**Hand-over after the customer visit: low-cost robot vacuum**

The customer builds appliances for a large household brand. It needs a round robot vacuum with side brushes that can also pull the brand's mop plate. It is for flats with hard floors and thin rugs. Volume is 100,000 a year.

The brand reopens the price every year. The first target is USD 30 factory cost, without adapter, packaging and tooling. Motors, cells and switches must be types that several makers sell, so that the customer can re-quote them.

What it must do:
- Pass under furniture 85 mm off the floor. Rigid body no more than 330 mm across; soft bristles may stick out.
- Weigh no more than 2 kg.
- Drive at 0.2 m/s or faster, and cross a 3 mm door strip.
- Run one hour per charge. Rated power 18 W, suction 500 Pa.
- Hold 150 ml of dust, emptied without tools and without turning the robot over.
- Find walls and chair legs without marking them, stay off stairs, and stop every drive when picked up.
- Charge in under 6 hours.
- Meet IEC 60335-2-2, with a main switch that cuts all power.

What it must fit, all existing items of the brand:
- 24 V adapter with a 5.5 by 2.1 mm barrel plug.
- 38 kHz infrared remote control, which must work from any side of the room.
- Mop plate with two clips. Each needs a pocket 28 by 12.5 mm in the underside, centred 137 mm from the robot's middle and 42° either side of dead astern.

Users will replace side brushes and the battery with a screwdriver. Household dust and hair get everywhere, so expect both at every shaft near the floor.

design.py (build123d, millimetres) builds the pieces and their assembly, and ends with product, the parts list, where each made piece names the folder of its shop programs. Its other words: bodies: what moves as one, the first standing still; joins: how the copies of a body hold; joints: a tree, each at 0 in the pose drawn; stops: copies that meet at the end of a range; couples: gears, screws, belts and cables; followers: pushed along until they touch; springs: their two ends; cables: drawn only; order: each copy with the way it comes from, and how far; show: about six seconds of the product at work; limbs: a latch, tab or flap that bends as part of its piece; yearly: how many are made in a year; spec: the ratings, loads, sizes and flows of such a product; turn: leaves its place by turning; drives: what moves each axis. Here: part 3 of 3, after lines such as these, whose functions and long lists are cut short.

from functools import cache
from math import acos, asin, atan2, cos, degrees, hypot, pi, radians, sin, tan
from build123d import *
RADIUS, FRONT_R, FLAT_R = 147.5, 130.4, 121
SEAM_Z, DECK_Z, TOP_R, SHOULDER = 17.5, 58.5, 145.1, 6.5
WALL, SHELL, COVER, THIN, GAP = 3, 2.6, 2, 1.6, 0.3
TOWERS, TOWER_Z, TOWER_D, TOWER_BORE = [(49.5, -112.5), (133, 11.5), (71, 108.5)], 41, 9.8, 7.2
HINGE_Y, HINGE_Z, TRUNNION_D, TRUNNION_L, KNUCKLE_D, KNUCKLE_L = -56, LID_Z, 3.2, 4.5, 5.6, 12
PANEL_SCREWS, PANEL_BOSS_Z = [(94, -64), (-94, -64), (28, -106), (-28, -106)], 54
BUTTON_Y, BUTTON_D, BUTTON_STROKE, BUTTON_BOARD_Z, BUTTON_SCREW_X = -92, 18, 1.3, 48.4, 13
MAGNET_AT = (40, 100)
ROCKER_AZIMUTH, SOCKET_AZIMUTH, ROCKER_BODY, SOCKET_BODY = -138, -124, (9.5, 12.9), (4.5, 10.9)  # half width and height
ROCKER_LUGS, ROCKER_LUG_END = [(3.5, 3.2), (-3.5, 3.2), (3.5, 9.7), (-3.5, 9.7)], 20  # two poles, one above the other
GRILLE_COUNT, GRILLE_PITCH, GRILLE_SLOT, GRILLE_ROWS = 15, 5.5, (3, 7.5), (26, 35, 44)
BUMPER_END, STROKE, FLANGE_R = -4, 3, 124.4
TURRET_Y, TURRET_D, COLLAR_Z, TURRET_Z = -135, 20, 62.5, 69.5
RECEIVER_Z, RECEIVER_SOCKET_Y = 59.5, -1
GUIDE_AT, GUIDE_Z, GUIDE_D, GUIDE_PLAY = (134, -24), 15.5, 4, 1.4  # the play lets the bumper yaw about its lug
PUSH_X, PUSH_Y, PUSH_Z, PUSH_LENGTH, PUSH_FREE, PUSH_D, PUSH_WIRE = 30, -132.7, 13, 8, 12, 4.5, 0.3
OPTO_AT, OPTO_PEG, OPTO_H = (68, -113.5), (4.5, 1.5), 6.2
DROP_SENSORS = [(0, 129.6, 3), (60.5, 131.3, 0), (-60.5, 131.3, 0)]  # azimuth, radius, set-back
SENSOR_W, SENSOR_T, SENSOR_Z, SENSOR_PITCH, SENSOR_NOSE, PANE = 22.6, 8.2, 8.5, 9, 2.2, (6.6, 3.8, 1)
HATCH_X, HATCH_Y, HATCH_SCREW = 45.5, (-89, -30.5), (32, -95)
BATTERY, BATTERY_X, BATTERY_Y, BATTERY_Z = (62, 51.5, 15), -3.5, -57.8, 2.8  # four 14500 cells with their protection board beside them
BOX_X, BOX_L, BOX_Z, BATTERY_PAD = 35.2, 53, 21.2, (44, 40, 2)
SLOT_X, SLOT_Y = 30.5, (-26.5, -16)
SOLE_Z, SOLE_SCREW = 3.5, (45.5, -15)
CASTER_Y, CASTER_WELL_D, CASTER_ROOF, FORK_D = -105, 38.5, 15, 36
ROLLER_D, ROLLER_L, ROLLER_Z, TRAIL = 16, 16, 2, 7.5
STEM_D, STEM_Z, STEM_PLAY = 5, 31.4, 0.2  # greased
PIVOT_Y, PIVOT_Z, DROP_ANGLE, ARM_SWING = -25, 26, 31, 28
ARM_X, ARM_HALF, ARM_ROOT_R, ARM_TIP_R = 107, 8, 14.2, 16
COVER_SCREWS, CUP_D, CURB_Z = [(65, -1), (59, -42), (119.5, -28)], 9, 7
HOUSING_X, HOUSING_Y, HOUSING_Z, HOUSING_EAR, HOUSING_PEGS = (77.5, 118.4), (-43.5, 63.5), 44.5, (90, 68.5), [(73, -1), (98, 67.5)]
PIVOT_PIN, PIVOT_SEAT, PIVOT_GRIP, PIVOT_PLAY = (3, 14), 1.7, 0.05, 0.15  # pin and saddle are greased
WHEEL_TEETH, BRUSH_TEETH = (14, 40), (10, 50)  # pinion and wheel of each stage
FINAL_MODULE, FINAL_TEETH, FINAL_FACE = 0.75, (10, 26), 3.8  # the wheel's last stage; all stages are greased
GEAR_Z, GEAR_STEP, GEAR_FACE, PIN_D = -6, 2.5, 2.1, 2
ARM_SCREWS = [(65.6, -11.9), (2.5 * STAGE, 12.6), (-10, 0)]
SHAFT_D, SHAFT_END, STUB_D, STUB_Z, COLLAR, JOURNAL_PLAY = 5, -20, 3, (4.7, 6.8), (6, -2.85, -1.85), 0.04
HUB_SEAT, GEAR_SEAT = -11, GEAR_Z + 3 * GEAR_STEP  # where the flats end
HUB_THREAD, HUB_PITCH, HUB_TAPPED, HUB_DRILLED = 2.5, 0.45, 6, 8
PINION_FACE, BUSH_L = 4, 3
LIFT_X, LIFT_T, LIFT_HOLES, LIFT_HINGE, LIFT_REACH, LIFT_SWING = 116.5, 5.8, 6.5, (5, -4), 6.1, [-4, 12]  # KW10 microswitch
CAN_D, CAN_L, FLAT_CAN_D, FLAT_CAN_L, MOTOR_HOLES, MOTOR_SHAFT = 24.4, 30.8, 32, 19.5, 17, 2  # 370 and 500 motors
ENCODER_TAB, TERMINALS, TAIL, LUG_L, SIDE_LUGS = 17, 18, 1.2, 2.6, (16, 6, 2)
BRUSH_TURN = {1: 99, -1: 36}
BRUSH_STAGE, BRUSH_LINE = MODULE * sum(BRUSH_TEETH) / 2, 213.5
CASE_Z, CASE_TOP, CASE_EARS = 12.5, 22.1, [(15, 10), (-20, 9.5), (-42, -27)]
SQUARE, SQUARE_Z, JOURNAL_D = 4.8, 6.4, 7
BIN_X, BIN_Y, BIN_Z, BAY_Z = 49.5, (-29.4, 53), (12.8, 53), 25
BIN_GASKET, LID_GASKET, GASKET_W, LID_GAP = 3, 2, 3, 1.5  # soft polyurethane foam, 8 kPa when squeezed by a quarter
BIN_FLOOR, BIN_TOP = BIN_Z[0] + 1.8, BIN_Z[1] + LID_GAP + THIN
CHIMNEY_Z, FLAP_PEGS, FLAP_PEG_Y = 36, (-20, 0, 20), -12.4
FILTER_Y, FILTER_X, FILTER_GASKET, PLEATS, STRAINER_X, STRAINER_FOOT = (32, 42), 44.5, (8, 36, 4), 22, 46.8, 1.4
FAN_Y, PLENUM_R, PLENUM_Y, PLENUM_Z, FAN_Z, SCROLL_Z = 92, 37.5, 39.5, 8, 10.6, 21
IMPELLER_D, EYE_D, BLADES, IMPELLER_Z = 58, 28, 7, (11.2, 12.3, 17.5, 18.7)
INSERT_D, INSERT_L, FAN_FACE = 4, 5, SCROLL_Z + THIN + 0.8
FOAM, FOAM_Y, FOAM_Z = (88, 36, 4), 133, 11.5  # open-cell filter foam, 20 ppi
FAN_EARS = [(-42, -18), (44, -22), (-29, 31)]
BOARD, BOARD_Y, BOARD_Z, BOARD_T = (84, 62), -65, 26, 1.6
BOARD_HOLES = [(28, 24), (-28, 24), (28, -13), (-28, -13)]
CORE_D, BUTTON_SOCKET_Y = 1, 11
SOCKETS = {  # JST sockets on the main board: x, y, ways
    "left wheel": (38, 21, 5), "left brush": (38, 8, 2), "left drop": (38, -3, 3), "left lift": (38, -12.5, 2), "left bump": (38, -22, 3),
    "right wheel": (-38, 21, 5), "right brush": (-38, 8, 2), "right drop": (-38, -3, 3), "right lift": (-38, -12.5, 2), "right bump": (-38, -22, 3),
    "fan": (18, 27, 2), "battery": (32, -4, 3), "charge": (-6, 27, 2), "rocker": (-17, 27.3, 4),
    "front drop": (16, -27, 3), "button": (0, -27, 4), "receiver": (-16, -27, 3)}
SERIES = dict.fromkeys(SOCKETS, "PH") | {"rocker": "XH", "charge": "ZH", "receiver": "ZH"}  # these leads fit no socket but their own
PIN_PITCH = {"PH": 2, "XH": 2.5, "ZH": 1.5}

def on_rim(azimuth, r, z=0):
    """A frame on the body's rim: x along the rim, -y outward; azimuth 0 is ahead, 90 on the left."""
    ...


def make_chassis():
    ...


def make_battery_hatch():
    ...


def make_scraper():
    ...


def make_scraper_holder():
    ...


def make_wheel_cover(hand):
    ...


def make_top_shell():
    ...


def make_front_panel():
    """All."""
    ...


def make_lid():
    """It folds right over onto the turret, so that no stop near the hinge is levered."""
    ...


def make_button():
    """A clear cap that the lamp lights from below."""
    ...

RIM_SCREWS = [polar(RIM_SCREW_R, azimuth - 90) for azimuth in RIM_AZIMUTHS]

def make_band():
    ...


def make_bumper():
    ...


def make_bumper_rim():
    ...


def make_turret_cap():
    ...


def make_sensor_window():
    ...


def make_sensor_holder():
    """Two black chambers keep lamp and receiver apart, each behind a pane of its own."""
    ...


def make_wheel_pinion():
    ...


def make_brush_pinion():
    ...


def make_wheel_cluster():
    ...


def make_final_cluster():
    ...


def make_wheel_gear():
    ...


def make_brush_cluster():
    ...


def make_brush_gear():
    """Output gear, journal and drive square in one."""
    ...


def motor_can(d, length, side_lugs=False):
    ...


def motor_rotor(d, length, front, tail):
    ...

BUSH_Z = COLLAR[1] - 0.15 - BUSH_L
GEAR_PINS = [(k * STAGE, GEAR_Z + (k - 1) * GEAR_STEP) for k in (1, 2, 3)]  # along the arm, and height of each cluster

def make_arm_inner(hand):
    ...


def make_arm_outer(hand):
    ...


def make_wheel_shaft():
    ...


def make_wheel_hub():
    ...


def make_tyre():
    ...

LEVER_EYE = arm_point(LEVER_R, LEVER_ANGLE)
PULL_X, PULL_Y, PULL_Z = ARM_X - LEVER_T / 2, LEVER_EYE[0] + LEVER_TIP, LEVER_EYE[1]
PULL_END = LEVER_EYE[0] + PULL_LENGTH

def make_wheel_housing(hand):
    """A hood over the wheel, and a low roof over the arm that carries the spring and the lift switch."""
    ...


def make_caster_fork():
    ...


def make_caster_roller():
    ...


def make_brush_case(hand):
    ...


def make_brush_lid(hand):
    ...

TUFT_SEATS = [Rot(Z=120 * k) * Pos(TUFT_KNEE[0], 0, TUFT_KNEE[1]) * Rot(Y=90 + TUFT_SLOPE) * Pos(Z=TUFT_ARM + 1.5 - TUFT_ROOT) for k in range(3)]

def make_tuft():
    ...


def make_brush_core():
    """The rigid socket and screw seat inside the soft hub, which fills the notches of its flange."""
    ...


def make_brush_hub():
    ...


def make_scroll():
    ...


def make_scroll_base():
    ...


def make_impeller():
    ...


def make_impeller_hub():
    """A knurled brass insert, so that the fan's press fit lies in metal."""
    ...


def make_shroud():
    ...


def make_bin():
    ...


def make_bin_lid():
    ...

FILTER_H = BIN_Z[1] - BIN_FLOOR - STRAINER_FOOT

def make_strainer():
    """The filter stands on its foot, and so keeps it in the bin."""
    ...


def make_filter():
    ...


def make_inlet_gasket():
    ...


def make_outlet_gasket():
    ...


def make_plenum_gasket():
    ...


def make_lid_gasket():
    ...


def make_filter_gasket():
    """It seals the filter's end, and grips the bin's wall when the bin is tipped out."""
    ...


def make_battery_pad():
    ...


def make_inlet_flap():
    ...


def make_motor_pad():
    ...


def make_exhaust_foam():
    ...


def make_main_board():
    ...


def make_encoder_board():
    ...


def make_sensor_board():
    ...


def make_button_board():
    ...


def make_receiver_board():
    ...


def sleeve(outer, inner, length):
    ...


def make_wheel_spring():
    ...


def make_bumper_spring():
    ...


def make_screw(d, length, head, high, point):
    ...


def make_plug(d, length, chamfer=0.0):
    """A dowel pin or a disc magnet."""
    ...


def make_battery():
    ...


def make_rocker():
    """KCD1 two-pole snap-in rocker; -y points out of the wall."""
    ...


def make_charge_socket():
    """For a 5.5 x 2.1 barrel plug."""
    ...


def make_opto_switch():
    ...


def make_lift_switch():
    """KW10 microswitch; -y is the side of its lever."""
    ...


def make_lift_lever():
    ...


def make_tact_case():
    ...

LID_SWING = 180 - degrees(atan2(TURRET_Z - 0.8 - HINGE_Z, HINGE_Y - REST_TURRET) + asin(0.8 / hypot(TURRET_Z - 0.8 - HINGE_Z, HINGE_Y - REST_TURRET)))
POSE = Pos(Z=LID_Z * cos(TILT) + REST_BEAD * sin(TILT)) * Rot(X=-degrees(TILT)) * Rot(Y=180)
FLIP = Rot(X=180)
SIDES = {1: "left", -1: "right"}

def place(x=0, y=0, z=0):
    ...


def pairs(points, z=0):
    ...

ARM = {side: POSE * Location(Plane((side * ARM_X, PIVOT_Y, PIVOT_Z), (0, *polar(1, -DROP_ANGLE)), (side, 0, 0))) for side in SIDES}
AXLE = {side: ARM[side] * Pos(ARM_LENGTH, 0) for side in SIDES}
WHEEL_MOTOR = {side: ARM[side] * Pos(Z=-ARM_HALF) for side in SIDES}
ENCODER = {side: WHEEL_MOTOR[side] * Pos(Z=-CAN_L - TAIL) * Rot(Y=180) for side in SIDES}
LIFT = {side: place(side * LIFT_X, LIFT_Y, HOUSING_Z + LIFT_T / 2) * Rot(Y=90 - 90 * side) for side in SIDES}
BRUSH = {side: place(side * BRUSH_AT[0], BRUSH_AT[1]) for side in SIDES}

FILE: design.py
BRUSH_GEARS = {side: BRUSH[side] * Rot(Z=90 + side * (BRUSH_LINE - 90)) for side in SIDES}
BRUSH_MOTOR = {side: BRUSH_GEARS[side] * Pos(2 * BRUSH_STAGE, 0, CASE_TOP + THIN) * FLIP for side in SIDES}
BRUSH_HUB = {side: BRUSH[side] * Rot(Z=BRUSH_TURN[side]) for side in SIDES}
FAN, CASTER, BUTTON, TURRET = place(0, FAN_Y), place(0, CASTER_Y), place(0, BUTTON_Y), place(0, TURRET_Y, RECEIVER_Z)
FAN_MOTOR = FAN * Pos(Z=FAN_FACE) * FLIP
ROLLER = CASTER * Pos(0, -TRAIL, ROLLER_Z) * Rot(Y=90)
SENSORS = [POSE * on_rim(azimuth, r, SENSOR_Z + back) for azimuth, r, back in DROP_SENSORS]
SENSOR_TOPS = [at * Pos(Z=SEAM_Z - SENSOR_Z) for at in SENSORS]
ROCKER, CHARGE_SOCKET = (POSE * on_rim(azimuth, RADIUS, SEAM_Z) for azimuth in (ROCKER_AZIMUTH, SOCKET_AZIMUTH))
MOTOR_SCREWS = [Pos(0, way * MOTOR_HOLES / 2, THIN) for way in (1, -1)]
FILTER = place(0, FILTER_Y[0], BIN_FLOOR + STRAINER_FOOT)
FILTER_ENDS = [FILTER * Pos(side * FILTER_X, FILTER_GASKET[0] / 2 + 0.2, FILTER_H / 2) * Rot(Z=90 * side) * Rot(X=90) for side in SIDES]


def meshed(side, pitch):
    """How far a brush gear is turned from its line, the output's square being in line with the hub."""
    return (BRUSH_TURN[side] - 90 - side * (BRUSH_LINE - 90)) * (-BRUSH_TEETH[1] / BRUSH_TEETH[0]) ** pitch


if __name__ == "__main__":
    screw_l, screw_s, screw_m, screw_x = make_screw(2.9, 9.5, 5.5, 2.4, 2.3), *[make_screw(2.2, length, 4.2, 1.8, 1.8) for length in (6.5, 9.5, 13)]
    motor_screw, fan_screw, hub_screw = make_screw(2, 4, 4, 1.6, 0.3), make_screw(2, 5, 4, 1.6, 0.3), make_screw(HUB_THREAD, 6, 5, 2.1, 0.3)
    wheel_can, wheel_rotor = motor_can(CAN_D, CAN_L), motor_rotor(CAN_D, CAN_L, 6, 7.3)
    brush_can, brush_rotor = motor_can(FLAT_CAN_D, FLAT_CAN_L), motor_rotor(FLAT_CAN_D, FLAT_CAN_L, 6.3, 0.3)
    wheel_pin, brush_pin, inner_bush, outer_bush = make_plug(PIN_D, 14, 0.2), make_plug(PIN_D, 10, 0.2), sleeve(8, SHAFT_D, BUSH_L), sleeve(6, STUB_D, 2)
    encoder_magnet, wheel_spring, bumper_spring, opto_switch = sleeve(14, MOTOR_SHAFT - 0.08, 2.5), make_wheel_spring(), make_bumper_spring(), make_opto_switch()
    catch_magnet, lid_magnet, pivot_pin, lift_switch, lift_lever = make_plug(6, 3), make_plug(6, 2), make_plug(*PIVOT_PIN, 0.3), make_lift_switch(), make_lift_lever()
    assembly = Compound(children=[
        POSE * make_chassis(),  # Chassis-1
        POSE * make_top_shell(),  # Top shell-1
        POSE * make_front_panel(),  # Front panel-1
        POSE * make_lid(),  # Lid-1
        *[at * catch_magnet for at in pairs([MAGNET_AT], DECK_Z - 3)],  # Catch magnet
        *[at * lid_magnet for at in pairs([MAGNET_AT], DECK_Z)],  # Lid magnet
        BUTTON * make_button(),  # Button-1
        BUTTON * Pos(Z=BUTTON_BOARD_Z) * make_button_board(),  # Button board-1
        BUTTON * Pos(Z=BUTTON_BOARD_Z + BOARD_T) * make_tact_case(),  # Start switch-1
        BUTTON * Pos(Z=BUTTON_BOARD_Z + BOARD_T + 2) * make_plug(3.5, 3),  # Start switch plunger-1
        ROCKER * make_rocker(),  # Rocker switch-1
        CHARGE_SOCKET * make_charge_socket(),  # Charge socket-1
        POSE * make_bumper(),  # Bumper-1
        POSE * make_bumper_rim(),  # Bumper rim-1
        POSE * make_band(),  # Band-1
        TURRET * make_receiver_board(),  # Receiver board-1
        TURRET * Pos(Z=1) * make_turret_cap(),  # Turret cap-1
        *[at * Rot(X=90) * bumper_spring for at in pairs([(PUSH_X, PUSH_Y)], PUSH_Z)],  # Bumper spring
        *[at * opto_switch for at in pairs([OPTO_AT], SEAM_Z)],  # Bumper switch
        *[at * Pos(side * SENSOR_PITCH / 2, 0, -SENSOR_NOSE) * make_sensor_window() for at in SENSORS for side in SIDES],  # Sensor window
        *[at * make_sensor_holder() for at in SENSORS],  # Sensor holder
        *[at * Pos(Z=SEAM_Z - SENSOR_Z - 1.2) * make_sensor_board() for at in SENSORS],  # Sensor board
        POSE * make_battery_hatch(),  # Battery hatch-1
        place(BATTERY_X, BATTERY_Y, BATTERY_Z) * make_battery(),  # Battery-1
        place(BATTERY_X, BATTERY_Y, BOX_Z - COVER - BATTERY_PAD[2]) * make_battery_pad(),  # Battery pad-1
        place(0, BOARD_Y, BOARD_Z) * make_main_board(),  # Main board-1
        POSE * make_scraper(),  # Scraper-1
        POSE * make_scraper_holder(),  # Scraper holder-1
        CASTER * make_caster_fork(),  # Caster fork-1
        ROLLER * make_caster_roller(),  # Caster roller-1
        ROLLER * Pos(Z=-11) * make_plug(PIN_D, 22, 0.2),  # Caster pin-1
        CASTER * Pos(Z=STEM_Z) * sleeve(8, 2.7, 0.8),  # Caster washer-1
        CASTER * Pos(Z=STEM_Z + 0.8) * screw_s,  # Caster screw-1
        POSE * make_wheel_cover(1),  # Left wheel cover-1
        POSE * make_wheel_cover(-1),  # Right wheel cover-1
        POSE * make_wheel_housing(1),  # Left wheel housing-1
        POSE * make_wheel_housing(-1),  # Right wheel housing-1
        ARM[1] * make_arm_inner(1),  # Left arm inner-1
        ARM[-1] * make_arm_inner(-1),  # Right arm inner-1
        ARM[1] * make_arm_outer(1),  # Left arm outer-1
        ARM[-1] * make_arm_outer(-1),  # Right arm outer-1
        *[ARM[side] * Pos(Z=PIVOT_SEAT) * pivot_pin for side in SIDES],  # Pivot pin
        *[LIFT[side] * lift_switch for side in SIDES],  # Lift switch
        *[LIFT[side] * lift_lever for side in SIDES],  # Lift switch lever
        *[WHEEL_MOTOR[side] * wheel_can for side in SIDES],  # Wheel motor
        *[WHEEL_MOTOR[side] * wheel_rotor for side in SIDES],  # Wheel motor rotor
        *[ARM[side] * Pos(Z=GEAR_Z - 0.3) * make_wheel_pinion() for side in SIDES],  # Wheel pinion
        *[ARM[side] * Pos(x, 0, 1 - ARM_HALF) * wheel_pin for side in SIDES for x, _ in GEAR_PINS],  # Wheel gear pin
        *[ARM[side] * Pos(x, 0, z) * make_wheel_cluster() for side in SIDES for x, z in GEAR_PINS[:2]],  # Wheel cluster gear
        *[ARM[side] * Pos(x, 0, z) * make_final_cluster() for side in SIDES for x, z in GEAR_PINS[2:]],  # Wheel final cluster gear
        *[AXLE[side] * Pos(Z=GEAR_SEAT) * make_wheel_gear() for side in SIDES],  # Wheel output gear
        *[AXLE[side] * make_wheel_shaft() for side in SIDES],  # Wheel shaft
        *[AXLE[side] * Pos(Z=BUSH_Z) * inner_bush for side in SIDES],  # Inner bush
        *[AXLE[side] * Pos(Z=STUB_Z[0] + 0.2) * outer_bush for side in SIDES],  # Outer bush
        *[AXLE[side] * make_wheel_hub() for side in SIDES],  # Wheel hub
        *[AXLE[side] * make_tyre() for side in SIDES],  # Tyre
        *[ENCODER[side] * make_encoder_board() for side in SIDES],  # Encoder board
        *[ENCODER[side] * Pos(Z=BOARD_T + 2) * encoder_magnet for side in SIDES],  # Encoder magnet
        *[at * Rot(X=-90) * wheel_spring for at in pairs([(PULL_X, LEVER_EYE[0])], PULL_Z)],  # Wheel spring
        BRUSH[1] * make_brush_case(1),  # Left brush case-1
        BRUSH[-1] * make_brush_case(-1),  # Right brush case-1
        BRUSH[1] * make_brush_lid(1),  # Left brush lid-1
        BRUSH[-1] * make_brush_lid(-1),  # Right brush lid-1
        *[BRUSH_MOTOR[side] * brush_can for side in SIDES],  # Brush motor
        *[BRUSH_MOTOR[side] * brush_rotor for side in SIDES],  # Brush motor rotor
        *[BRUSH_GEARS[side] * Pos(2 * BRUSH_STAGE, 0, CASE_Z + 5.1) * Rot(Z=meshed(side, 2)) * make_brush_pinion() for side in SIDES],  # Brush pinion
        *[BRUSH_GEARS[side] * Pos(BRUSH_STAGE, 0, CASE_Z) * brush_pin for side in SIDES],  # Brush gear pin
        *[BRUSH_GEARS[side] * Pos(BRUSH_STAGE, 0, CASE_Z + 1.85) * Rot(Z=meshed(side, 1)) * make_brush_cluster() for side in SIDES],  # Brush cluster gear
        *[BRUSH_HUB[side] * make_brush_gear() for side in SIDES],  # Brush output gear
        *[BRUSH_HUB[side] * make_brush_core() for side in SIDES],  # Brush core
        *[BRUSH_HUB[side] * make_brush_hub() for side in SIDES],  # Brush hub
        *[BRUSH_HUB[side] * seat * make_tuft() for side in SIDES for seat in TUFT_SEATS],  # Tuft
        place(z=PLENUM_Z) * make_plenum_gasket(),  # Plenum gasket-1
        FAN * make_scroll_base(),  # Scroll base-1
        FAN * make_scroll(),  # Scroll-1
        FAN * make_impeller(),  # Impeller-1
        FAN * Pos(Z=IMPELLER_Z[3] - INSERT_L) * make_impeller_hub(),  # Impeller hub-1
        FAN * make_shroud(),  # Shroud-1
        FAN * Pos(Z=SCROLL_Z + THIN) * make_motor_pad(),  # Motor pad-1
        FAN_MOTOR * motor_can(CAN_D, CAN_L, side_lugs=True),  # Fan motor-1
        FAN_MOTOR * motor_rotor(CAN_D, CAN_L, 10, 0.3),  # Fan motor rotor-1
        place(0, FOAM_Y + FOAM[2] / 2, FOAM_Z + FOAM[1] / 2) * Rot(X=90) * make_exhaust_foam(),  # Exhaust foam-1
        POSE * make_bin(),  # Bin-1
        POSE * make_bin_lid(),  # Bin lid-1
        place(z=BIN_Z[1] + LID_GAP - LID_GASKET) * make_lid_gasket(),  # Lid gasket-1
        place(z=BIN_Z[0] - BIN_GASKET) * make_inlet_gasket(),  # Inlet gasket-1
        place(z=BIN_Z[0] - BIN_GASKET) * make_outlet_gasket(),  # Outlet gasket-1
        place(z=CHIMNEY_Z) * make_inlet_flap(),  # Inlet flap-1
        place(0, FILTER_Y[0] - 0.1, BIN_FLOOR) * Rot(X=90) * make_strainer(),  # Strainer-1
        FILTER * make_filter(),  # Filter-1
        *[at * make_filter_gasket() for at in FILTER_ENDS],  # Filter gasket
        *[at * FLIP * screw_l for at in pairs(TOWERS, TOWER_Z - COVER)],  # Shell screw
        *[at * FLIP * screw_l for at in pairs(COVER_SCREWS, CURB_Z - 1.8)],  # Cover screw
        *[at * screw_s for at in pairs([HOUSING_EAR], CURB_Z + COVER)],  # Housing screw
        *[at * FLIP * screw_s for at in pairs([HATCH_SCREW], 2.2)],  # Hatch screw
        *[at * FLIP * screw_s for at in pairs([SOLE_SCREW], COVER)],  # Scraper screw
        *[place(x, y, SEAM_Z - COVER) * FLIP * screw_m for x, y in RIM_SCREWS],  # Rim screw
        *[place(x, y + BOARD_Y, BOARD_Z + BOARD_T) * screw_s for x, y in BOARD_HOLES],  # Board screw
        *[at * FLIP * screw_s for at in pairs([(BUTTON_SCREW_X, BUTTON_Y)], BUTTON_BOARD_Z)],  # Button board screw
        *[place(x, y, PANEL_BOSS_Z - THIN) * FLIP * screw_s for x, y in PANEL_SCREWS],  # Panel screw
        *[FAN * Pos(x, y, FAN_Z + 3.4) * screw_m for x, y in FAN_EARS],  # Scroll screw
        *[FAN_MOTOR * Pos(Z=FAN_FACE - SCROLL_Z - THIN) * at * fan_screw for at in MOTOR_SCREWS],  # Fan motor screw
        *[WHEEL_MOTOR[side] * at * motor_screw for side in SIDES for at in MOTOR_SCREWS],  # Wheel motor screw
        *[BRUSH_MOTOR[side] * at * motor_screw for side in SIDES for at in MOTOR_SCREWS],  # Brush motor screw
        *[ARM[side] * Pos(x, side * y, ARM_HALF - 1.9) * screw_x for side in SIDES for x, y in ARM_SCREWS],  # Arm screw
        *[AXLE[side] * Pos(Z=SHAFT_END - COVER) * FLIP * hub_screw for side in SIDES],  # Hub screw
        *[BRUSH[side] * Pos(side * x, y, CASE_TOP + THIN) * screw_m for side in SIDES for x, y in CASE_EARS],  # Brush drive screw
        *[BRUSH[side] * Pos(Z=SQUARE_Z - THIN) * FLIP * screw_m for side in SIDES],  # Brush screw
    ])


# ---------------------------------------------------------------- the product

def at(frame, x=0, y=0, z=0):
    return [round(v, 3) for v in (frame * Pos(x, y, z)).position]


def way(frame, x=0, y=0, z=0):
    return [round(v, 6) for v in (frame * Pos(x, y, z)).position - frame.position]


def copies(name, count, group=1):
    """The copies of a piece that belong to the first (left) or second (right) group of that many."""
    return [f"{name}-{count * (group - 1) + k + 1}" for k in range(count)]


def put(names, frame=POSE, x=0, y=0, z=1, travel=70):
    return {"put": [names] if isinstance(names, str) else names, "from": way(frame, x, y, z), "travel": travel}


def group(name, first, *steps):
    return {"group": name, "steps": [{"put": [first]}, *steps]}


def hinge(name, on, frame, **more):
    return {"name": name, "type": "hinge", "on": on, "moves": name, "at": at(frame), "axis": way(frame, z=1), **more}

def made(material, finish, *names, **more):
    return {name: {"folder": name.lower().replace(" ", "_"), "material": material, "finish": finish, **more} for name in names}


def bought(label, *names, **more):
    return {name: {"bought": label, **more} for name in names}


def motor(name, label, grams):
    holes = [{"male": False, "d": 2, "pitch": 0.4, "from": [0, y, 0], "to": [0, y, -3.5]} for y in (MOTOR_HOLES / 2, -MOTOR_HOLES / 2)]
    return {name: {"bought": label, "finish": "zinc steel", "material": "steel", "grams": round(0.7 * grams), "threads": holes},
            f"{name} rotor": {"bought": label, "finish": "steel", "material": "steel", "grams": round(0.3 * grams)}}


def row(frame, count, pitch):
    """Terminals along a frame's x; their wires leave along its z."""
    return [frame * Pos((k - (count - 1) / 2) * pitch, 0) for k in range(count)]


def socket(name):
    x, y, ways = SOCKETS[name]
    return row(place(x, y + BOARD_Y, BOARD_Z + BOARD_T) * Rot(Z=socket_turn(name)), ways, PIN_PITCH[SERIES[name]])


def socket_turn(name):
    x = SOCKETS[name][0]
    return 0 if abs(x) < BOARD[0] / 3 else 90 if x > 0 else -90


def core(colour, spots, owners):
    """One wire; it runs through each point along the mean of its two legs."""
    legs = [(b - a).normalized() for a, b in zip(spots, spots[1:])]
    ways = [legs[0], *[(a + b).normalized() for a, b in zip(legs, legs[1:])], legs[-1]]
    return {"d": CORE_D, "finish": f"{colour} plastic", "through": [[owner, *[[round(v, 3) for v in vector] for vector in both]] for owner, *both in zip(owners, spots, ways)]}


def lead(colours, name, ends, straight, *via, side=1, body="frame"):
    """A ribbon of wires from a socket of the main board, through points of the robot, to their terminals."""
    starts = socket(name)
    line = [*[sum(((start * Pos(Z=z)).position for start in starts), Vector()) / len(starts) for z in (0, 9)], *[place(side * x, y, z).position for x, y, z in via],
            sum(((end * Pos(Z=straight)).position for end in ends), Vector()) / len(ends)]
    aside, sideways = starts[-1].position - starts[0].position, []
    for before, point, after in zip(line[1:], line[2:], line[3:]):
        along = ((point - before).normalized() + (after - point).normalized()).normalized()
        aside = (aside - along * aside.dot(along)).normalized()
        sideways.append(aside)
    wires = []
    for k, (colour, start, end) in enumerate(zip(colours.split(), starts, ends)):
        spread = (k - (len(ends) - 1) / 2) * (CORE_D + 0.1)
        spots = [start.position, (start * Pos(Z=9)).position, *[point + spread * aside for point, aside in zip(line[2:], sideways)], (end * Pos(Z=straight)).position, end.position]
        wires.append(core(colour, spots, ["frame"] * (len(spots) - 2) + [body] * 2))
    return wires


def battery_lead():
    """A slack loop beside the pack lets it come out of its bay before it is unplugged."""
    wires = []
    for k, (colour, pin) in enumerate(zip(("red", "white", "black"), socket("battery")), -1):
        x = SOCKETS["battery"][0] + 0.5 - k * (CORE_D + 0.1)
        loop = [place(x, BATTERY_Y + y, z) for y, z in ((-7, 5), (8, 4), (15, 9.5), (9, 15), (3 + 2 * k, 13))]
        frames = [pin * Pos(Z=-BOARD_T), pin * Pos(Z=-BOARD_T - 11), *loop, place(BATTERY_X + BATTERY[0] / 2, BATTERY_Y - 2 + 2 * k, BATTERY_Z + BATTERY[2] / 2)]
        wires.append(core(colour, [frame.position for frame in frames], ["frame"] * len(frames)))
    return wires


RED, BLACK = "#b8332b plastic", "#232326 plastic"
WHEEL_RATIO, FINAL_RATIO, BRUSH_RATIO = (wheel / pinion for pinion, wheel in (WHEEL_TEETH, FINAL_TEETH, BRUSH_TEETH))
bodies, joints, couples, followers, joins, stops, springs, drives, cables, modules, fitting = {"frame": ["Chassis-1"]}, [], [], [], [], [], [], [], [], [], []

for n, (side, hand) in enumerate(SIDES.items(), 1):
    Hand, arm, wheel, brush = hand.title(), f"{hand} arm", f"{hand} wheel", f"{hand} brush"
    inner, outer, housing, cover = (f"{Hand} {name}-1" for name in ("arm inner", "arm outer", "wheel housing", "wheel cover"))
    pins, clusters, tufts = copies("Wheel gear pin", 3, n), [*copies("Wheel cluster gear", 2, n), f"Wheel final cluster gear-{n}"], copies("Tuft", 3, n)
    lift, lever = f"{hand} lift", f"Lift switch lever-{n}"
    wheel_motor, brush_motor = [f"Wheel motor-{n}", f"Wheel motor rotor-{n}"], [f"Brush motor-{n}", f"Brush motor rotor-{n}"]
    bodies[arm] = [inner, outer, wheel_motor[0], f"Inner bush-{n}", f"Outer bush-{n}", f"Encoder board-{n}", f"Pivot pin-{n}", *pins,
                   *copies("Wheel motor screw", 2, n), *copies("Arm screw", 3, n)]
    bodies[wheel] = [f"{name}-{n}" for name in ("Wheel shaft", "Wheel output gear", "Wheel hub", "Tyre", "Hub screw")]
    bodies[f"{wheel} rotor"] = [wheel_motor[1], f"Wheel pinion-{n}", f"Encoder magnet-{n}"]
    bodies[lift] = [lever]
    bodies[brush] = [f"Brush output gear-{n}", f"Brush core-{n}", f"Brush hub-{n}", f"Brush screw-{n}", *tufts]
    bodies[f"{brush} gear"] = [f"Brush cluster gear-{n}"]
    bodies[f"{brush} rotor"] = [brush_motor[1], f"Brush pinion-{n}"]
    joints += [
        {"name": arm, "type": "hinge", "on": "frame", "moves": arm, "at": at(ARM[side], z=-9), "axis": way(POSE, x=1), "range": [0, ARM_SWING]},
        hinge(lift, "frame", LIFT[side] * Pos(LIFT_HINGE), range=LIFT_SWING),
        {**hinge(wheel, arm, AXLE[side]), "axis": way(POSE, x=1)},
        {**hinge(f"{wheel} rotor", arm, WHEEL_MOTOR[side]), "axis": way(POSE, x=1)},
        hinge(brush, "frame", BRUSH[side] * Pos(Z=CASE_Z)),
        hinge(f"{brush} gear", "frame", BRUSH_GEARS[side] * Pos(BRUSH_STAGE, 0, CASE_Z + 5)),
        hinge(f"{brush} rotor", "frame", BRUSH_MOTOR[side] * FLIP)]
    for k, (x, z) in enumerate(GEAR_PINS):
        bodies[f"{wheel} gear {k + 1}"] = [clusters[k]]
        joints.append({**hinge(f"{wheel} gear {k + 1}", arm, ARM[side] * Pos(x, 0, z + 2)), "axis": way(POSE, x=1)})
    train = [(wheel, f"Wheel output gear-{n}"), *[(f"{wheel} gear {k + 1}", clusters[k]) for k in (2, 1, 0)], (f"{wheel} rotor", f"Wheel pinion-{n}")]
    couples += [{"follows": b[0], "drive": a[0], "ratio": -ratio, "between": [b[1], a[1]]} for a, b, ratio in zip(train, train[1:], [FINAL_RATIO, *[WHEEL_RATIO] * 3])]
    train = [(brush, f"Brush output gear-{n}"), (f"{brush} gear", f"Brush cluster gear-{n}"), (f"{brush} rotor", f"Brush pinion-{n}")]
    couples += [{"follows": b[0], "drive": a[0], "ratio": -BRUSH_RATIO, "between": [b[1], a[1]]} for a, b in zip(train, train[1:])]
    drives += [{"joint": wheel, "by": wheel_motor, "rated": 0.08, "peak": 0.2, "speed": 500},  # the peak is the bridge's current limit; the tyre slips at 0.15
               {"joint": brush, "by": brush_motor, "rated": 0.025, "peak": 0.16, "speed": 1080}]  # the peak is the stall, until its resettable fuse trips
    followers.append({"joint": lift, "between": [lever, outer], "toward": 1})
    stops += [{"joint": arm, "at": 0, "between": [inner, cover]}, {"joint": arm, "at": ARM_SWING, "between": [inner, housing]}]
    springs += [
        {"copy": f"Wheel spring-{n}", "from": [arm, at(POSE, side * PULL_X, *LEVER_EYE)], "to": ["frame", at(POSE, side * PULL_X, PULL_END, PULL_Z)]},
        {"copy": f"Bumper spring-{n}", "from": ["frame", at(POSE, side * PUSH_X, PUSH_Y, PUSH_Z)], "to": ["bumper", at(POSE, side * PUSH_X, PUSH_Y - PUSH_LENGTH, PUSH_Z)]}]
    # pins and bushes are a light press, and each is then shut in at both ends; the machine screws carry a patch of locking adhesive
    joins += [*[[pin, outer, "press"] for pin in (*pins, f"Pivot pin-{n}")], [pins[-1], inner, "press"], [f"Inner bush-{n}", inner, "press"], [f"Outer bush-{n}", outer, "press"],
              [f"Wheel pinion-{n}", wheel_motor[1], "press"], [f"Encoder magnet-{n}", wheel_motor[1], "press"], [f"Encoder board-{n}", wheel_motor[0], "solder"],
              [f"Hub screw-{n}", f"Wheel shaft-{n}", "glue"], [f"Tyre-{n}", f"Wheel hub-{n}", "overmould"],
              [f"Brush pinion-{n}", brush_motor[1], "press"], [f"Brush gear pin-{n}", f"{Hand} brush lid-1", "press"],
              *[[screw, f"{name}-{n}", "glue"] for name in ("Wheel motor", "Brush motor") for screw in copies(f"{name} screw", 2, n)],
              *[[f"Brush hub-{n}", insert, "overmould"] for insert in (f"Brush core-{n}", *tufts)]]
    frame = ARM[side]
    modules += [
        group(f"{arm} drive", inner, put(f"Inner bush-{n}", frame), put(wheel_motor, frame, z=-1), put(copies("Wheel motor screw", 2, n), frame), put(f"Wheel pinion-{n}", frame)),
        group(f"{wheel} output", f"Wheel shaft-{n}", put(f"Wheel output gear-{n}", frame)),
        group(f"{wheel} and tyre", f"Wheel hub-{n}", put(f"Tyre-{n}", frame)),  # the tyre is moulded on
        group(f"{arm} unit", outer, put([f"Outer bush-{n}", *pins], frame, z=-1), put(f"@{wheel} output", frame, z=-1), *[put(cluster, frame, z=-1) for cluster in reversed(clusters)],
              put(f"@{arm} drive", frame, z=-1), put(copies("Arm screw", 3, n), frame), put(f"@{wheel} and tyre", frame, z=-1), put(f"Hub screw-{n}", frame, z=-1)),
        group(f"{wheel} module", housing, put(f"@{arm} unit", z=-1, travel=90), put(f"Pivot pin-{n}", frame), put([f"Lift switch-{n}", lever]),
              put(f"Encoder board-{n}", frame, z=-1), put(f"Encoder magnet-{n}", frame, z=-1)),
        group(f"{brush} top", f"{Hand} brush lid-1", put(f"Brush gear pin-{n}", z=-1), put(brush_motor), put(copies("Brush motor screw", 2, n), z=-1), put(f"Brush pinion-{n}", z=-1)),
        group(f"{brush} drive", f"{Hand} brush case-1", put(f"Brush output gear-{n}"), put(f"Brush cluster gear-{n}"), put(f"@{brush} top")),
        group(f"{brush} head", f"Brush core-{n}", put(f"Brush hub-{n}", z=-1),  # the hub is moulded round core and tufts
              *[put(tuft, BRUSH_HUB[side] * seat, travel=12) for tuft, seat in zip(tufts, TUFT_SEATS)])]
    fitting += [put(f"@{wheel} module", travel=90), put(f"Housing screw-{n}"), put(cover, z=-1), put(copies("Cover screw", 3, n), z=-1),
                put(f"Wheel spring-{n}"), put(f"@{brush} drive"), put(copies("Brush drive screw", 3, n))]
    cables += [
        *lead("red black orange yellow grey", wheel, row(ENCODER[side] * Pos(ENCODER_TAB, 0, BOARD_T) * Rot(Z=-90), 5, 2), 9, (41, -45, 43), (47, -44, 43), side=side, body=arm),
        # the right brush's socket is poled the other way, so that both brushes sweep inward
        *lead("red black", brush, row(BRUSH_MOTOR[side] * Pos(Z=-FLAT_CAN_L - TAIL - LUG_L) * FLIP * Rot(Z=90), 2, TERMINALS), 4, (42, -61, 44), (46, -68, 50), (51, -77, 53), side=side),
        *lead("orange white black", f"{hand} drop", row(SENSOR_TOPS[n], 3, 1), 8, (44, -67, 41), (60, -62, 38), (95, -54, 31), (107, -60.5, 28.5), side=side),
        *lead("grey black", lift, row(LIFT[side] * Pos(0, 5) * Rot(X=-90), 2, 10), 4,
              (43, -75, 44), (58, -62, 46), (85, -49, 44), (108, -47, 44), (116.5, -35, 50), (117.5, -20, 52), (116.5, -6, 51.5), side=side),
        *lead("orange green black", f"{hand} bump", row(place(side * OPTO_AT[0], OPTO_AT[1] + 4, SEAM_Z + OPTO_H), 3, 2), 9,
              (39, -90, 43), (46, -101, 47.5), (56, -106, 48), (62.5, -107.8, 43), (65, -108.3, 37), side=side)]

bodies.update({
    "bumper": ["Bumper-1", "Bumper rim-1", "Band-1", "Receiver board-1", "Turret cap-1", *copies("Rim screw", 5)],
    "caster": ["Caster fork-1", "Caster pin-1", "Caster washer-1", "Caster screw-1"],
    "roller": ["Caster roller-1"],
    "fan": ["Fan motor rotor-1", "Impeller hub-1", "Impeller-1", "Shroud-1"],
    "lid": ["Lid-1", *copies("Lid magnet", 2)],
    "button": ["Button-1"],
    "plunger": ["Start switch plunger-1"],
    "bin": ["Bin-1", "Bin lid-1", "Lid gasket-1", "Inlet gasket-1", "Outlet gasket-1", "Inlet flap-1", "Strainer-1", "Filter-1", *copies("Filter gasket", 2)]})
joints += [
    # a blow on one side first yaws the bumper about its lug, and so cuts that side's beam alone
    {"name": "bumper", "type": "slide", "on": "frame", "moves": "bumper", "at": at(POSE, 0, GUIDE_AT[1], GUIDE_Z), "axis": way(POSE, y=1), "range": [0, STROKE]},
    hinge("caster", "frame", CASTER * Pos(Z=CASTER_ROOF + 4)),
    hinge("roller", "caster", ROLLER),
    hinge("fan", "frame", FAN_MOTOR * FLIP),
    hinge("lid", "frame", place(0, HINGE_Y, HINGE_Z) * Rot(Y=90), range=[0, LID_SWING], holds_by=["Lid magnet-1", "Catch magnet-1"], lifted=True),
    # the switch's own rubber dome returns plunger and button
    *[{"name": name, "type": "slide", "on": "frame", "moves": name, "at": at(BUTTON, z=z), "axis": way(POSE, z=-1), "range": [0, BUTTON_STROKE], "holds_by": "hand"}
      for name, z in (("button", DECK_Z), ("plunger", BUTTON_BOARD_Z + BOARD_T + 3))],
    {"name": "bin", "type": "slide", "on": "frame", "moves": "bin", "at": at(POSE, 0, 12, 40), "axis": way(POSE, z=1), "range": [0, 50],
     "comes_out": True, "after": {"lid": LID_SWING}, "holds_by": ["Bin lid-1", "Lid-1"], "lifted": True}]
stops += [
    {"joint": "bumper", "at": 0, "between": ["Bumper-1", "Top shell-1"]}, {"joint": "bumper", "at": STROKE, "between": ["Bumper-1", "Top shell-1"]},
    {"joint": "lid", "at": 0, "between": ["Lid-1", "Top shell-1"]}, {"joint": "lid", "at": LID_SWING, "between": ["Lid-1", "Turret cap-1"]},
    {"joint": "button", "at": 0, "between": ["Button-1", "Front panel-1"]}, {"joint": "plunger", "at": BUTTON_STROKE, "between": ["Start switch plunger-1", "Start switch-1"]},
    {"joint": "bin", "at": 0, "between": ["Inlet gasket-1", "Chassis-1"]}]
# the shroud is welded by ultrasound, and the ridges that melt are left off
joins += [
    ["Band-1", "Bumper-1", "glue"], ["Turret cap-1", "Bumper-1", "glue"], *[[screw, "Fan motor-1", "glue"] for screw in copies("Fan motor screw", 2)],
    *[[magnet, "Top shell-1", "glue"] for magnet in copies("Catch magnet", 2)], *[[magnet, "Lid-1", "glue"] for magnet in copies("Lid magnet", 2)],
    ["Start switch-1", "Button board-1", "solder"], ["Caster pin-1", "Caster fork-1", "snap"], ["Impeller hub-1", "Fan motor rotor-1", "press"], ["Impeller-1", "Impeller hub-1", "overmould"],
    ["Shroud-1", "Impeller-1", "weld"], ["Plenum gasket-1", "Scroll base-1", "glue"], ["Battery pad-1", "Chassis-1", "glue"], ["Bin lid-1", "Bin-1", "snap"],
    *[[pane, f"Sensor holder-{n}", "glue"] for n in (1, 2, 3) for pane in copies("Sensor window", 2, n)], *[[strip, "Filter-1", "glue"] for strip in copies("Filter gasket", 2)],
    ["Lid gasket-1", "Bin lid-1", "glue"], ["Inlet gasket-1", "Bin-1", "glue"], ["Outlet gasket-1", "Bin-1", "glue"], ["Inlet flap-1", "Bin-1", "snap"]]

# Supply rails
#   battery, 14.8 V, 0.8 A mean, 2 A fuse, through the rocker's lower pole: wheel bridges, fan and brush transistors, 3.3 V step-down regulator
#   charger, 24 V 0.6 A from the socket, through the rocker's upper pole, behind a resettable fuse and a surge clamp: a CN3704 gives the battery 0.18 A up to 16.8 V, and reads its thermistor
#   3.3 V, 10 mA awake, from either pole of the rocker: controller, buzzer, button and its lamp, receiver; under 1 mA asleep
#   sensor rail, 3.3 V, 50 mA, switched off in sleep: encoders, optical switches, pull-ups of the drop sensors and lift switches
#   lamp rail, 3.3 V, 0.11 A in pulses: the three infrared lamps; the controller subtracts a dark reading from each lit one
# Loads and inputs, each on its own socket and lead
#   wheel motors, 0.13 A, limited to 0.3 A: one DRV8870 each, on five-wire leads with the Hall encoders
#   brush motors, 0.06 A, 0.35 A at stall, and fan motor, 0.45 A, 1.9 A at stall: one AO3400A and one resettable fuse each, on red and black pairs
#   drop sensors: analogue inputs, white wires; bumper switches: inputs, green; receiver: input, blue; button and lamp: yellow and grey
#   lift switches: inputs, grey and black; a hanging wheel or a broken wire opens them, and the controller stops every drive
#   the rocker cuts every load and the charger; while charging, the controller holds the drives off; wires are 26 AWG, those of the drop sensors and the receiver 28 AWG
along_bay = [(-42, -37, 48), (-57, -32, 48), (-67, -10, 47), (-68, 20, 42), (-68, 60, 32)]
cables += [
    *lead("red black", "fan", row(FAN * Pos(SIDE_LUGS[0], 0, FAN_FACE + CAN_L - SIDE_LUGS[2]) * Rot(Y=90) * Rot(Z=90), 2, SIDE_LUGS[1]), 5,
          (23, -38, 44), (42, -37, 48), (57, -32, 48), (67, -10, 47), (69, 20, 45), (66, 48, 45), (42, 74, 46), (29, 88, 50)),
    *lead("red red yellow yellow", "rocker", [ROCKER * Pos(x, ROCKER_LUG_END, z) * Rot(X=-90) for x, z in ROCKER_LUGS], 5, (-22, -38, 43), *along_bay, (-70, 82, 25)),
    *lead("red black", "charge", row(CHARGE_SOCKET * Pos(0, 17, 5.5) * Rot(X=-90), 2, 5), 5,
          (-11, -39, 45), *[(x - 2.2, y - 1.5, z + 1) for x, y, z in along_bay], (-80, 70, 27), (-94, 68, 24)),
    *lead("orange white black", "front drop", row(SENSOR_TOPS[0], 3, 1), 7, (15, -97, 41), (11, -109, 37), (4, -123, 31)),
    # a service loop lets the top shell stand beside the chassis while the button is plugged in
    *lead("orange yellow grey black", "button", row(BUTTON * Pos(0, BUTTON_SOCKET_Y, BUTTON_BOARD_Z) * FLIP, 4, 2), 10,
          (6, -91, 42), (20, -84, 44), (27, -67, 44), (19, -51, 44), (0, -46, 44), (-18, -51, 44), (-23, -63, 43), (-12, -70, 39), (-2, -74, 35.5)),
    # this lead hangs out of the shell's notch until the bumper is plugged on, and is then laid in a loop behind it
    *lead("orange blue black", "receiver", row(TURRET * Pos(0, RECEIVER_SOCKET_Y) * FLIP, 3, 1), 8,
          (-15, -97, 41), (-11, -109, 37), (-5.5, -122, 31), (-5.5, -130, 30), (-9, -135.5, 27), (-15, -135.5, 29), (-16, -135.5, 36), (-10, -135.5, 39), (2, -135.5, 36),
          (12, -135.5, 36), (16, -135.5, 41), (12, -135.5, 46), (4, -135.7, 46.5), body="bumper"),
    *battery_lead()]

product = {
    "name": "Robot vacuum cleaner",
    "yearly": 100000,
    "pieces": {
        **made("ABS V0", RED, "Chassis", "Battery hatch"),
        **made("ABS", RED, "Top shell", "Front panel", "Lid", "Bumper", "Bumper rim", "Scraper holder", "Left wheel cover", "Right wheel cover"),
        **made("ABS", BLACK, "Left wheel housing", "Right wheel housing", "Left arm inner", "Right arm inner", "Left arm outer", "Right arm outer", "Wheel hub",
               "Scroll", "Scroll base", "Sensor holder"),
        **made("ABS", "#cfcfcd plastic", "Brush core"),
        **made("PA6", BLACK, "Left brush case", "Right brush case", "Left brush lid", "Right brush lid"),
        **made("ABS", "#d8d8d0 plastic", "Impeller", "Shroud"),
        **made("ABS", "clear", "Bin", "Bin lid"),
        **made("PC", "clear", "Button"),
        **made("PC", "#9a9894 plastic", "Sensor window"),
        **made("PC", "#4a3a42 plastic", "Turret cap"),
        **made("PP", "white plastic", "Strainer"),
        **made("acetal (POM)", "white plastic", "Wheel cluster gear", "Wheel final cluster gear", "Wheel output gear", "Brush cluster gear", "Brush output gear"),
        **made("acetal (POM)", BLACK, "Caster fork"),
        **made("PA6", "#38383c plastic", "Caster roller"),
        **made("TPE", "#cfcfcd plastic", "Brush hub"),
        **made("TPE", "#a39e96 plastic", "Tyre"),
        **made("rubber EPDM", "black rubber", "Band", "Scraper", "Motor pad"),
        **made("silicone", "white plastic", "Inlet flap", flexible=True),
        **made("foam", "dark grey plastic", "Inlet gasket", "Outlet gasket", "Plenum gasket", "Lid gasket", "Filter gasket", "Battery pad", "Exhaust foam"),
        **made("brass C360", "brass", "Wheel pinion", "Brush pinion", "Impeller hub"),
        **made("free-cutting steel 11SMnPb30", "steel", "Wheel shaft",
               threads=[{"male": False, "d": HUB_THREAD, "pitch": HUB_PITCH, "from": [0, 0, SHAFT_END], "to": [0, 0, SHAFT_END + HUB_TAPPED]}]),
        **made("spring steel", "steel", "Wheel spring", "Bumper spring"),
        **made("FR4", "green plastic", "Main board", "Encoder board", "Sensor board", "Button board", "Receiver board"),
        **motor("Wheel motor", "DC motor RF-370 12 V 2 W 5600 rpm with tail shaft and M2 holes", 52),
        **motor("Brush motor", "DC motor RF-500 12 V 1 W 4500 rpm with M2 holes", 46),
        **motor("Fan motor", "DC motor RC-370 14.4 V 7 W 14000 rpm with side lugs and M2 holes", 56),
        **bought("Li-ion battery pack 4S 14500 14.8 V 800 mAh with protection and thermistor", "Battery", finish="blue plastic", grams=95),
        **bought("pleated filter H10 89 x 37 x 10", "Filter", finish="white plastic", material="paper", grams=8),
        **bought("nylon bristle tuft 60 mm", "Tuft", finish="black plastic", material="PA6", grams=0.7, flexible=True),
        **bought("two-pole rocker switch KCD1 6 A", "Rocker switch", finish="black plastic", grams=5),
        **bought("DC socket 5.5 x 2.1 24 V 1 A", "Charge socket", finish="black plastic", grams=2),
        **bought("slotted optical switch module 5 mm 3.3 V", "Bumper switch", finish="black plastic", grams=1),
        **bought("microswitch KW10 1 A with lever and return spring", "Lift switch", finish="black plastic", grams=0.5),
        **bought("microswitch KW10 1 A with lever and return spring", "Lift switch lever", finish="steel", grams=0.1),
        **bought("tact switch 6 x 6 x 5, 3.5 N, 1.3 mm travel, with return spring", "Start switch", "Start switch plunger", finish="black plastic", grams=0.15),
        **bought("rubber-bonded ferrite encoder magnet 14 x 2.5 for a 2 mm shaft", "Encoder magnet", finish="dark grey plastic", grams=1.5),
        **bought("sintered bronze bush 5 x 8 x 3", "Inner bush", finish="bronze", material="sintered bronze", grams=0.6),
        **bought("sintered bronze bush 3 x 6 x 2", "Outer bush", finish="bronze", material="sintered bronze", grams=0.3),
        **bought("washer DIN 9021 2.7 x 8", "Caster washer", finish="zinc steel", material="steel", grams=0.28),
        **bought("MAGNET 6x3", "Catch magnet"), **bought("MAGNET 6x2", "Lid magnet"),
        **bought("ISO2338 2x14", "Wheel gear pin"), **bought("ISO2338 2x10", "Brush gear pin"), **bought("ISO2338 2x22", "Caster pin"), **bought("ISO2338 3x14", "Pivot pin"),
        **bought("TAPPING 2.9x9.5", "Shell screw", "Cover screw"),
        **bought("TAPPING 2.2x6.5", "Housing screw", "Hatch screw", "Scraper screw", "Caster screw", "Board screw", "Button board screw", "Panel screw"),
        **bought("TAPPING 2.2x9.5", "Rim screw", "Scroll screw", "Brush drive screw", "Brush screw"),
        **bought("TAPPING 2.2x13", "Arm screw"),
        **bought("ISO7045 M2x4", "Wheel motor screw", "Brush motor screw"), **bought("ISO7045 M2x5", "Fan motor screw"), **bought("ISO7045 M2.5x6", "Hub screw")},
    "bodies": bodies, "joints": joints, "joins": joins, "stops": stops, "couples": couples, "springs": springs, "cables": cables,
    "followers": [*followers, {"joint": "plunger", "between": ["Start switch plunger-1", "Button-1"], "toward": -1}],
    "drives": [*drives, {"joint": "fan", "by": ["Fan motor-1", "Fan motor rotor-1"], "rated": 0.0035, "peak": 0.015, "speed": 84000}],
    "limbs": [{"name": "flap", "of": "Inlet flap-1", "box": [[-SLOT_X - 2, SLOT_Y[0] - 1, -1], [SLOT_X + 2, SLOT_Y[1], 2]],
               "at": at(POSE, 0, SLOT_Y[1], CHIMNEY_Z + 0.5), "axis": way(POSE, x=-1), "range": [0, 70]}],
    "order": [
        *modules,
        group("roller unit", "Caster roller-1", put("Caster pin-1", ROLLER, travel=30)),
        group("caster unit", "Caster fork-1", put("@roller unit", z=-1)),
        group("fan wheel", "Impeller hub-1", put("Impeller-1", z=-1), put("Shroud-1", z=-1)),  # the impeller is moulded round its hub
        group("fan unit", "Scroll-1", put("Motor pad-1"), put(["Fan motor-1", "Fan motor rotor-1"]), put(copies("Fan motor screw", 2), z=-1), put("@fan wheel", z=-1),
              put("Scroll base-1", z=-1), put("Plenum gasket-1", z=-1)),
        group("lid unit", "Lid-1", put(copies("Lid magnet", 2), z=-1)),
        group("button unit", "Button board-1", put(["Start switch-1", "Start switch plunger-1"])),
        group("top", "Top shell-1", put(copies("Catch magnet", 2)), put("Button-1"), put("@lid unit"), put("Front panel-1"), put(copies("Panel screw", 4), z=-1),
              put("@button unit", z=-1), put(copies("Button board screw", 2), z=-1)),
        group("bumper shell", "Bumper-1", put("Band-1"), put("Receiver board-1"), put("Turret cap-1")),
        group("rim", "Bumper rim-1", put(copies("Bumper spring", 2))),
        *[group(f"sensor {n}", f"Sensor holder-{n}", put(copies("Sensor window", 2, n), z=-1)) for n in (1, 2, 3)],
        group("filter unit", "Filter-1", *[put(strip, end) for strip, end in zip(copies("Filter gasket", 2), FILTER_ENDS)]),
        group("bin top", "Bin lid-1", put("Lid gasket-1", z=-1)),
        group("bin unit", "Bin-1", put(["Inlet gasket-1", "Outlet gasket-1"], z=-1), put("Inlet flap-1"), put("Strainer-1"), put("@filter unit"), put("@bin top")),
        {"put": ["Chassis-1"]},
        put("Battery pad-1", z=-1), put("Scraper-1", z=-1), put("Scraper holder-1", z=-1), put(copies("Scraper screw", 2), z=-1),
        put("@caster unit", z=-1), put("Caster washer-1"), put("Caster screw-1"),
        *[put(f"@sensor {n}") for n in (1, 2, 3)], put(copies("Sensor board", 3)), put(copies("Bumper switch", 2)),
        *fitting,
        put("@fan unit"), put(copies("Scroll screw", 3)), put("Exhaust foam-1"), put("Main board-1"), put(copies("Board screw", 4)), put(["Rocker switch-1", "Charge socket-1"]),
        put("@bin unit"), put("@top"), put(copies("Shell screw", 6), z=-1),
        put("@bumper shell"), put("@rim", z=-1), put(copies("Rim screw", 5), z=-1),
        put("Battery-1", z=-1),
        {"put": ["Battery hatch-1"], "path": [way(POSE, 0, -3.5, -0.5), way(POSE, z=-30)], "turn": {"at": at(POSE, 0, HATCH_Y[1], 1), "axis": way(POSE, x=1), "angle": 8}},
        put(copies("Hatch screw", 2), z=-1),
        put("@left brush head", z=-1), put("@right brush head", z=-1), put(copies("Brush screw", 2), z=-1)],
    "show": [
        {"move": {"left arm": ARM_SWING, "right arm": ARM_SWING}, "seconds": 0.8},
        {"move": {"left wheel": 720, "right wheel": 720, "left brush": -1080, "right brush": 1080, "fan": 7200, "caster": 180, "roller": -1800}, "seconds": 2, "steady": True},
        {"move": {"bumper": STROKE}, "seconds": 0.3},
        {"move": {"bumper": 0, "left wheel": 540, "right wheel": 540, "left brush": -1350, "right brush": 1350, "fan": 9000, "caster": 0, "roller": -2200}, "seconds": 0.6},
        {"move": {"left wheel": 900, "right wheel": 180, "left brush": -1890, "right brush": 1890, "fan": 12600, "caster": 90, "roller": -3200}, "seconds": 1.2, "steady": True},
        {"move": {"left wheel": 1260, "right wheel": 540, "left brush": -2430, "right brush": 2430, "fan": 16200, "caster": 180, "roller": -4400}, "seconds": 1, "steady": True},
        {"move": {"left arm": 0, "right arm": 0}, "seconds": 0.6}],
    "spec": {"grams": 1745, "volts": 14.8, "watts": 18, "run_hours": 1,
             "flows": [{"of": "air", "bar": 0.005, "in": at(POSE, 0, sum(SLOT_Y) / 2, 2), "out": at(POSE, 0, RADIUS - 2, GRILLE_ROWS[1]), "open": {"flap": 60}}]}}
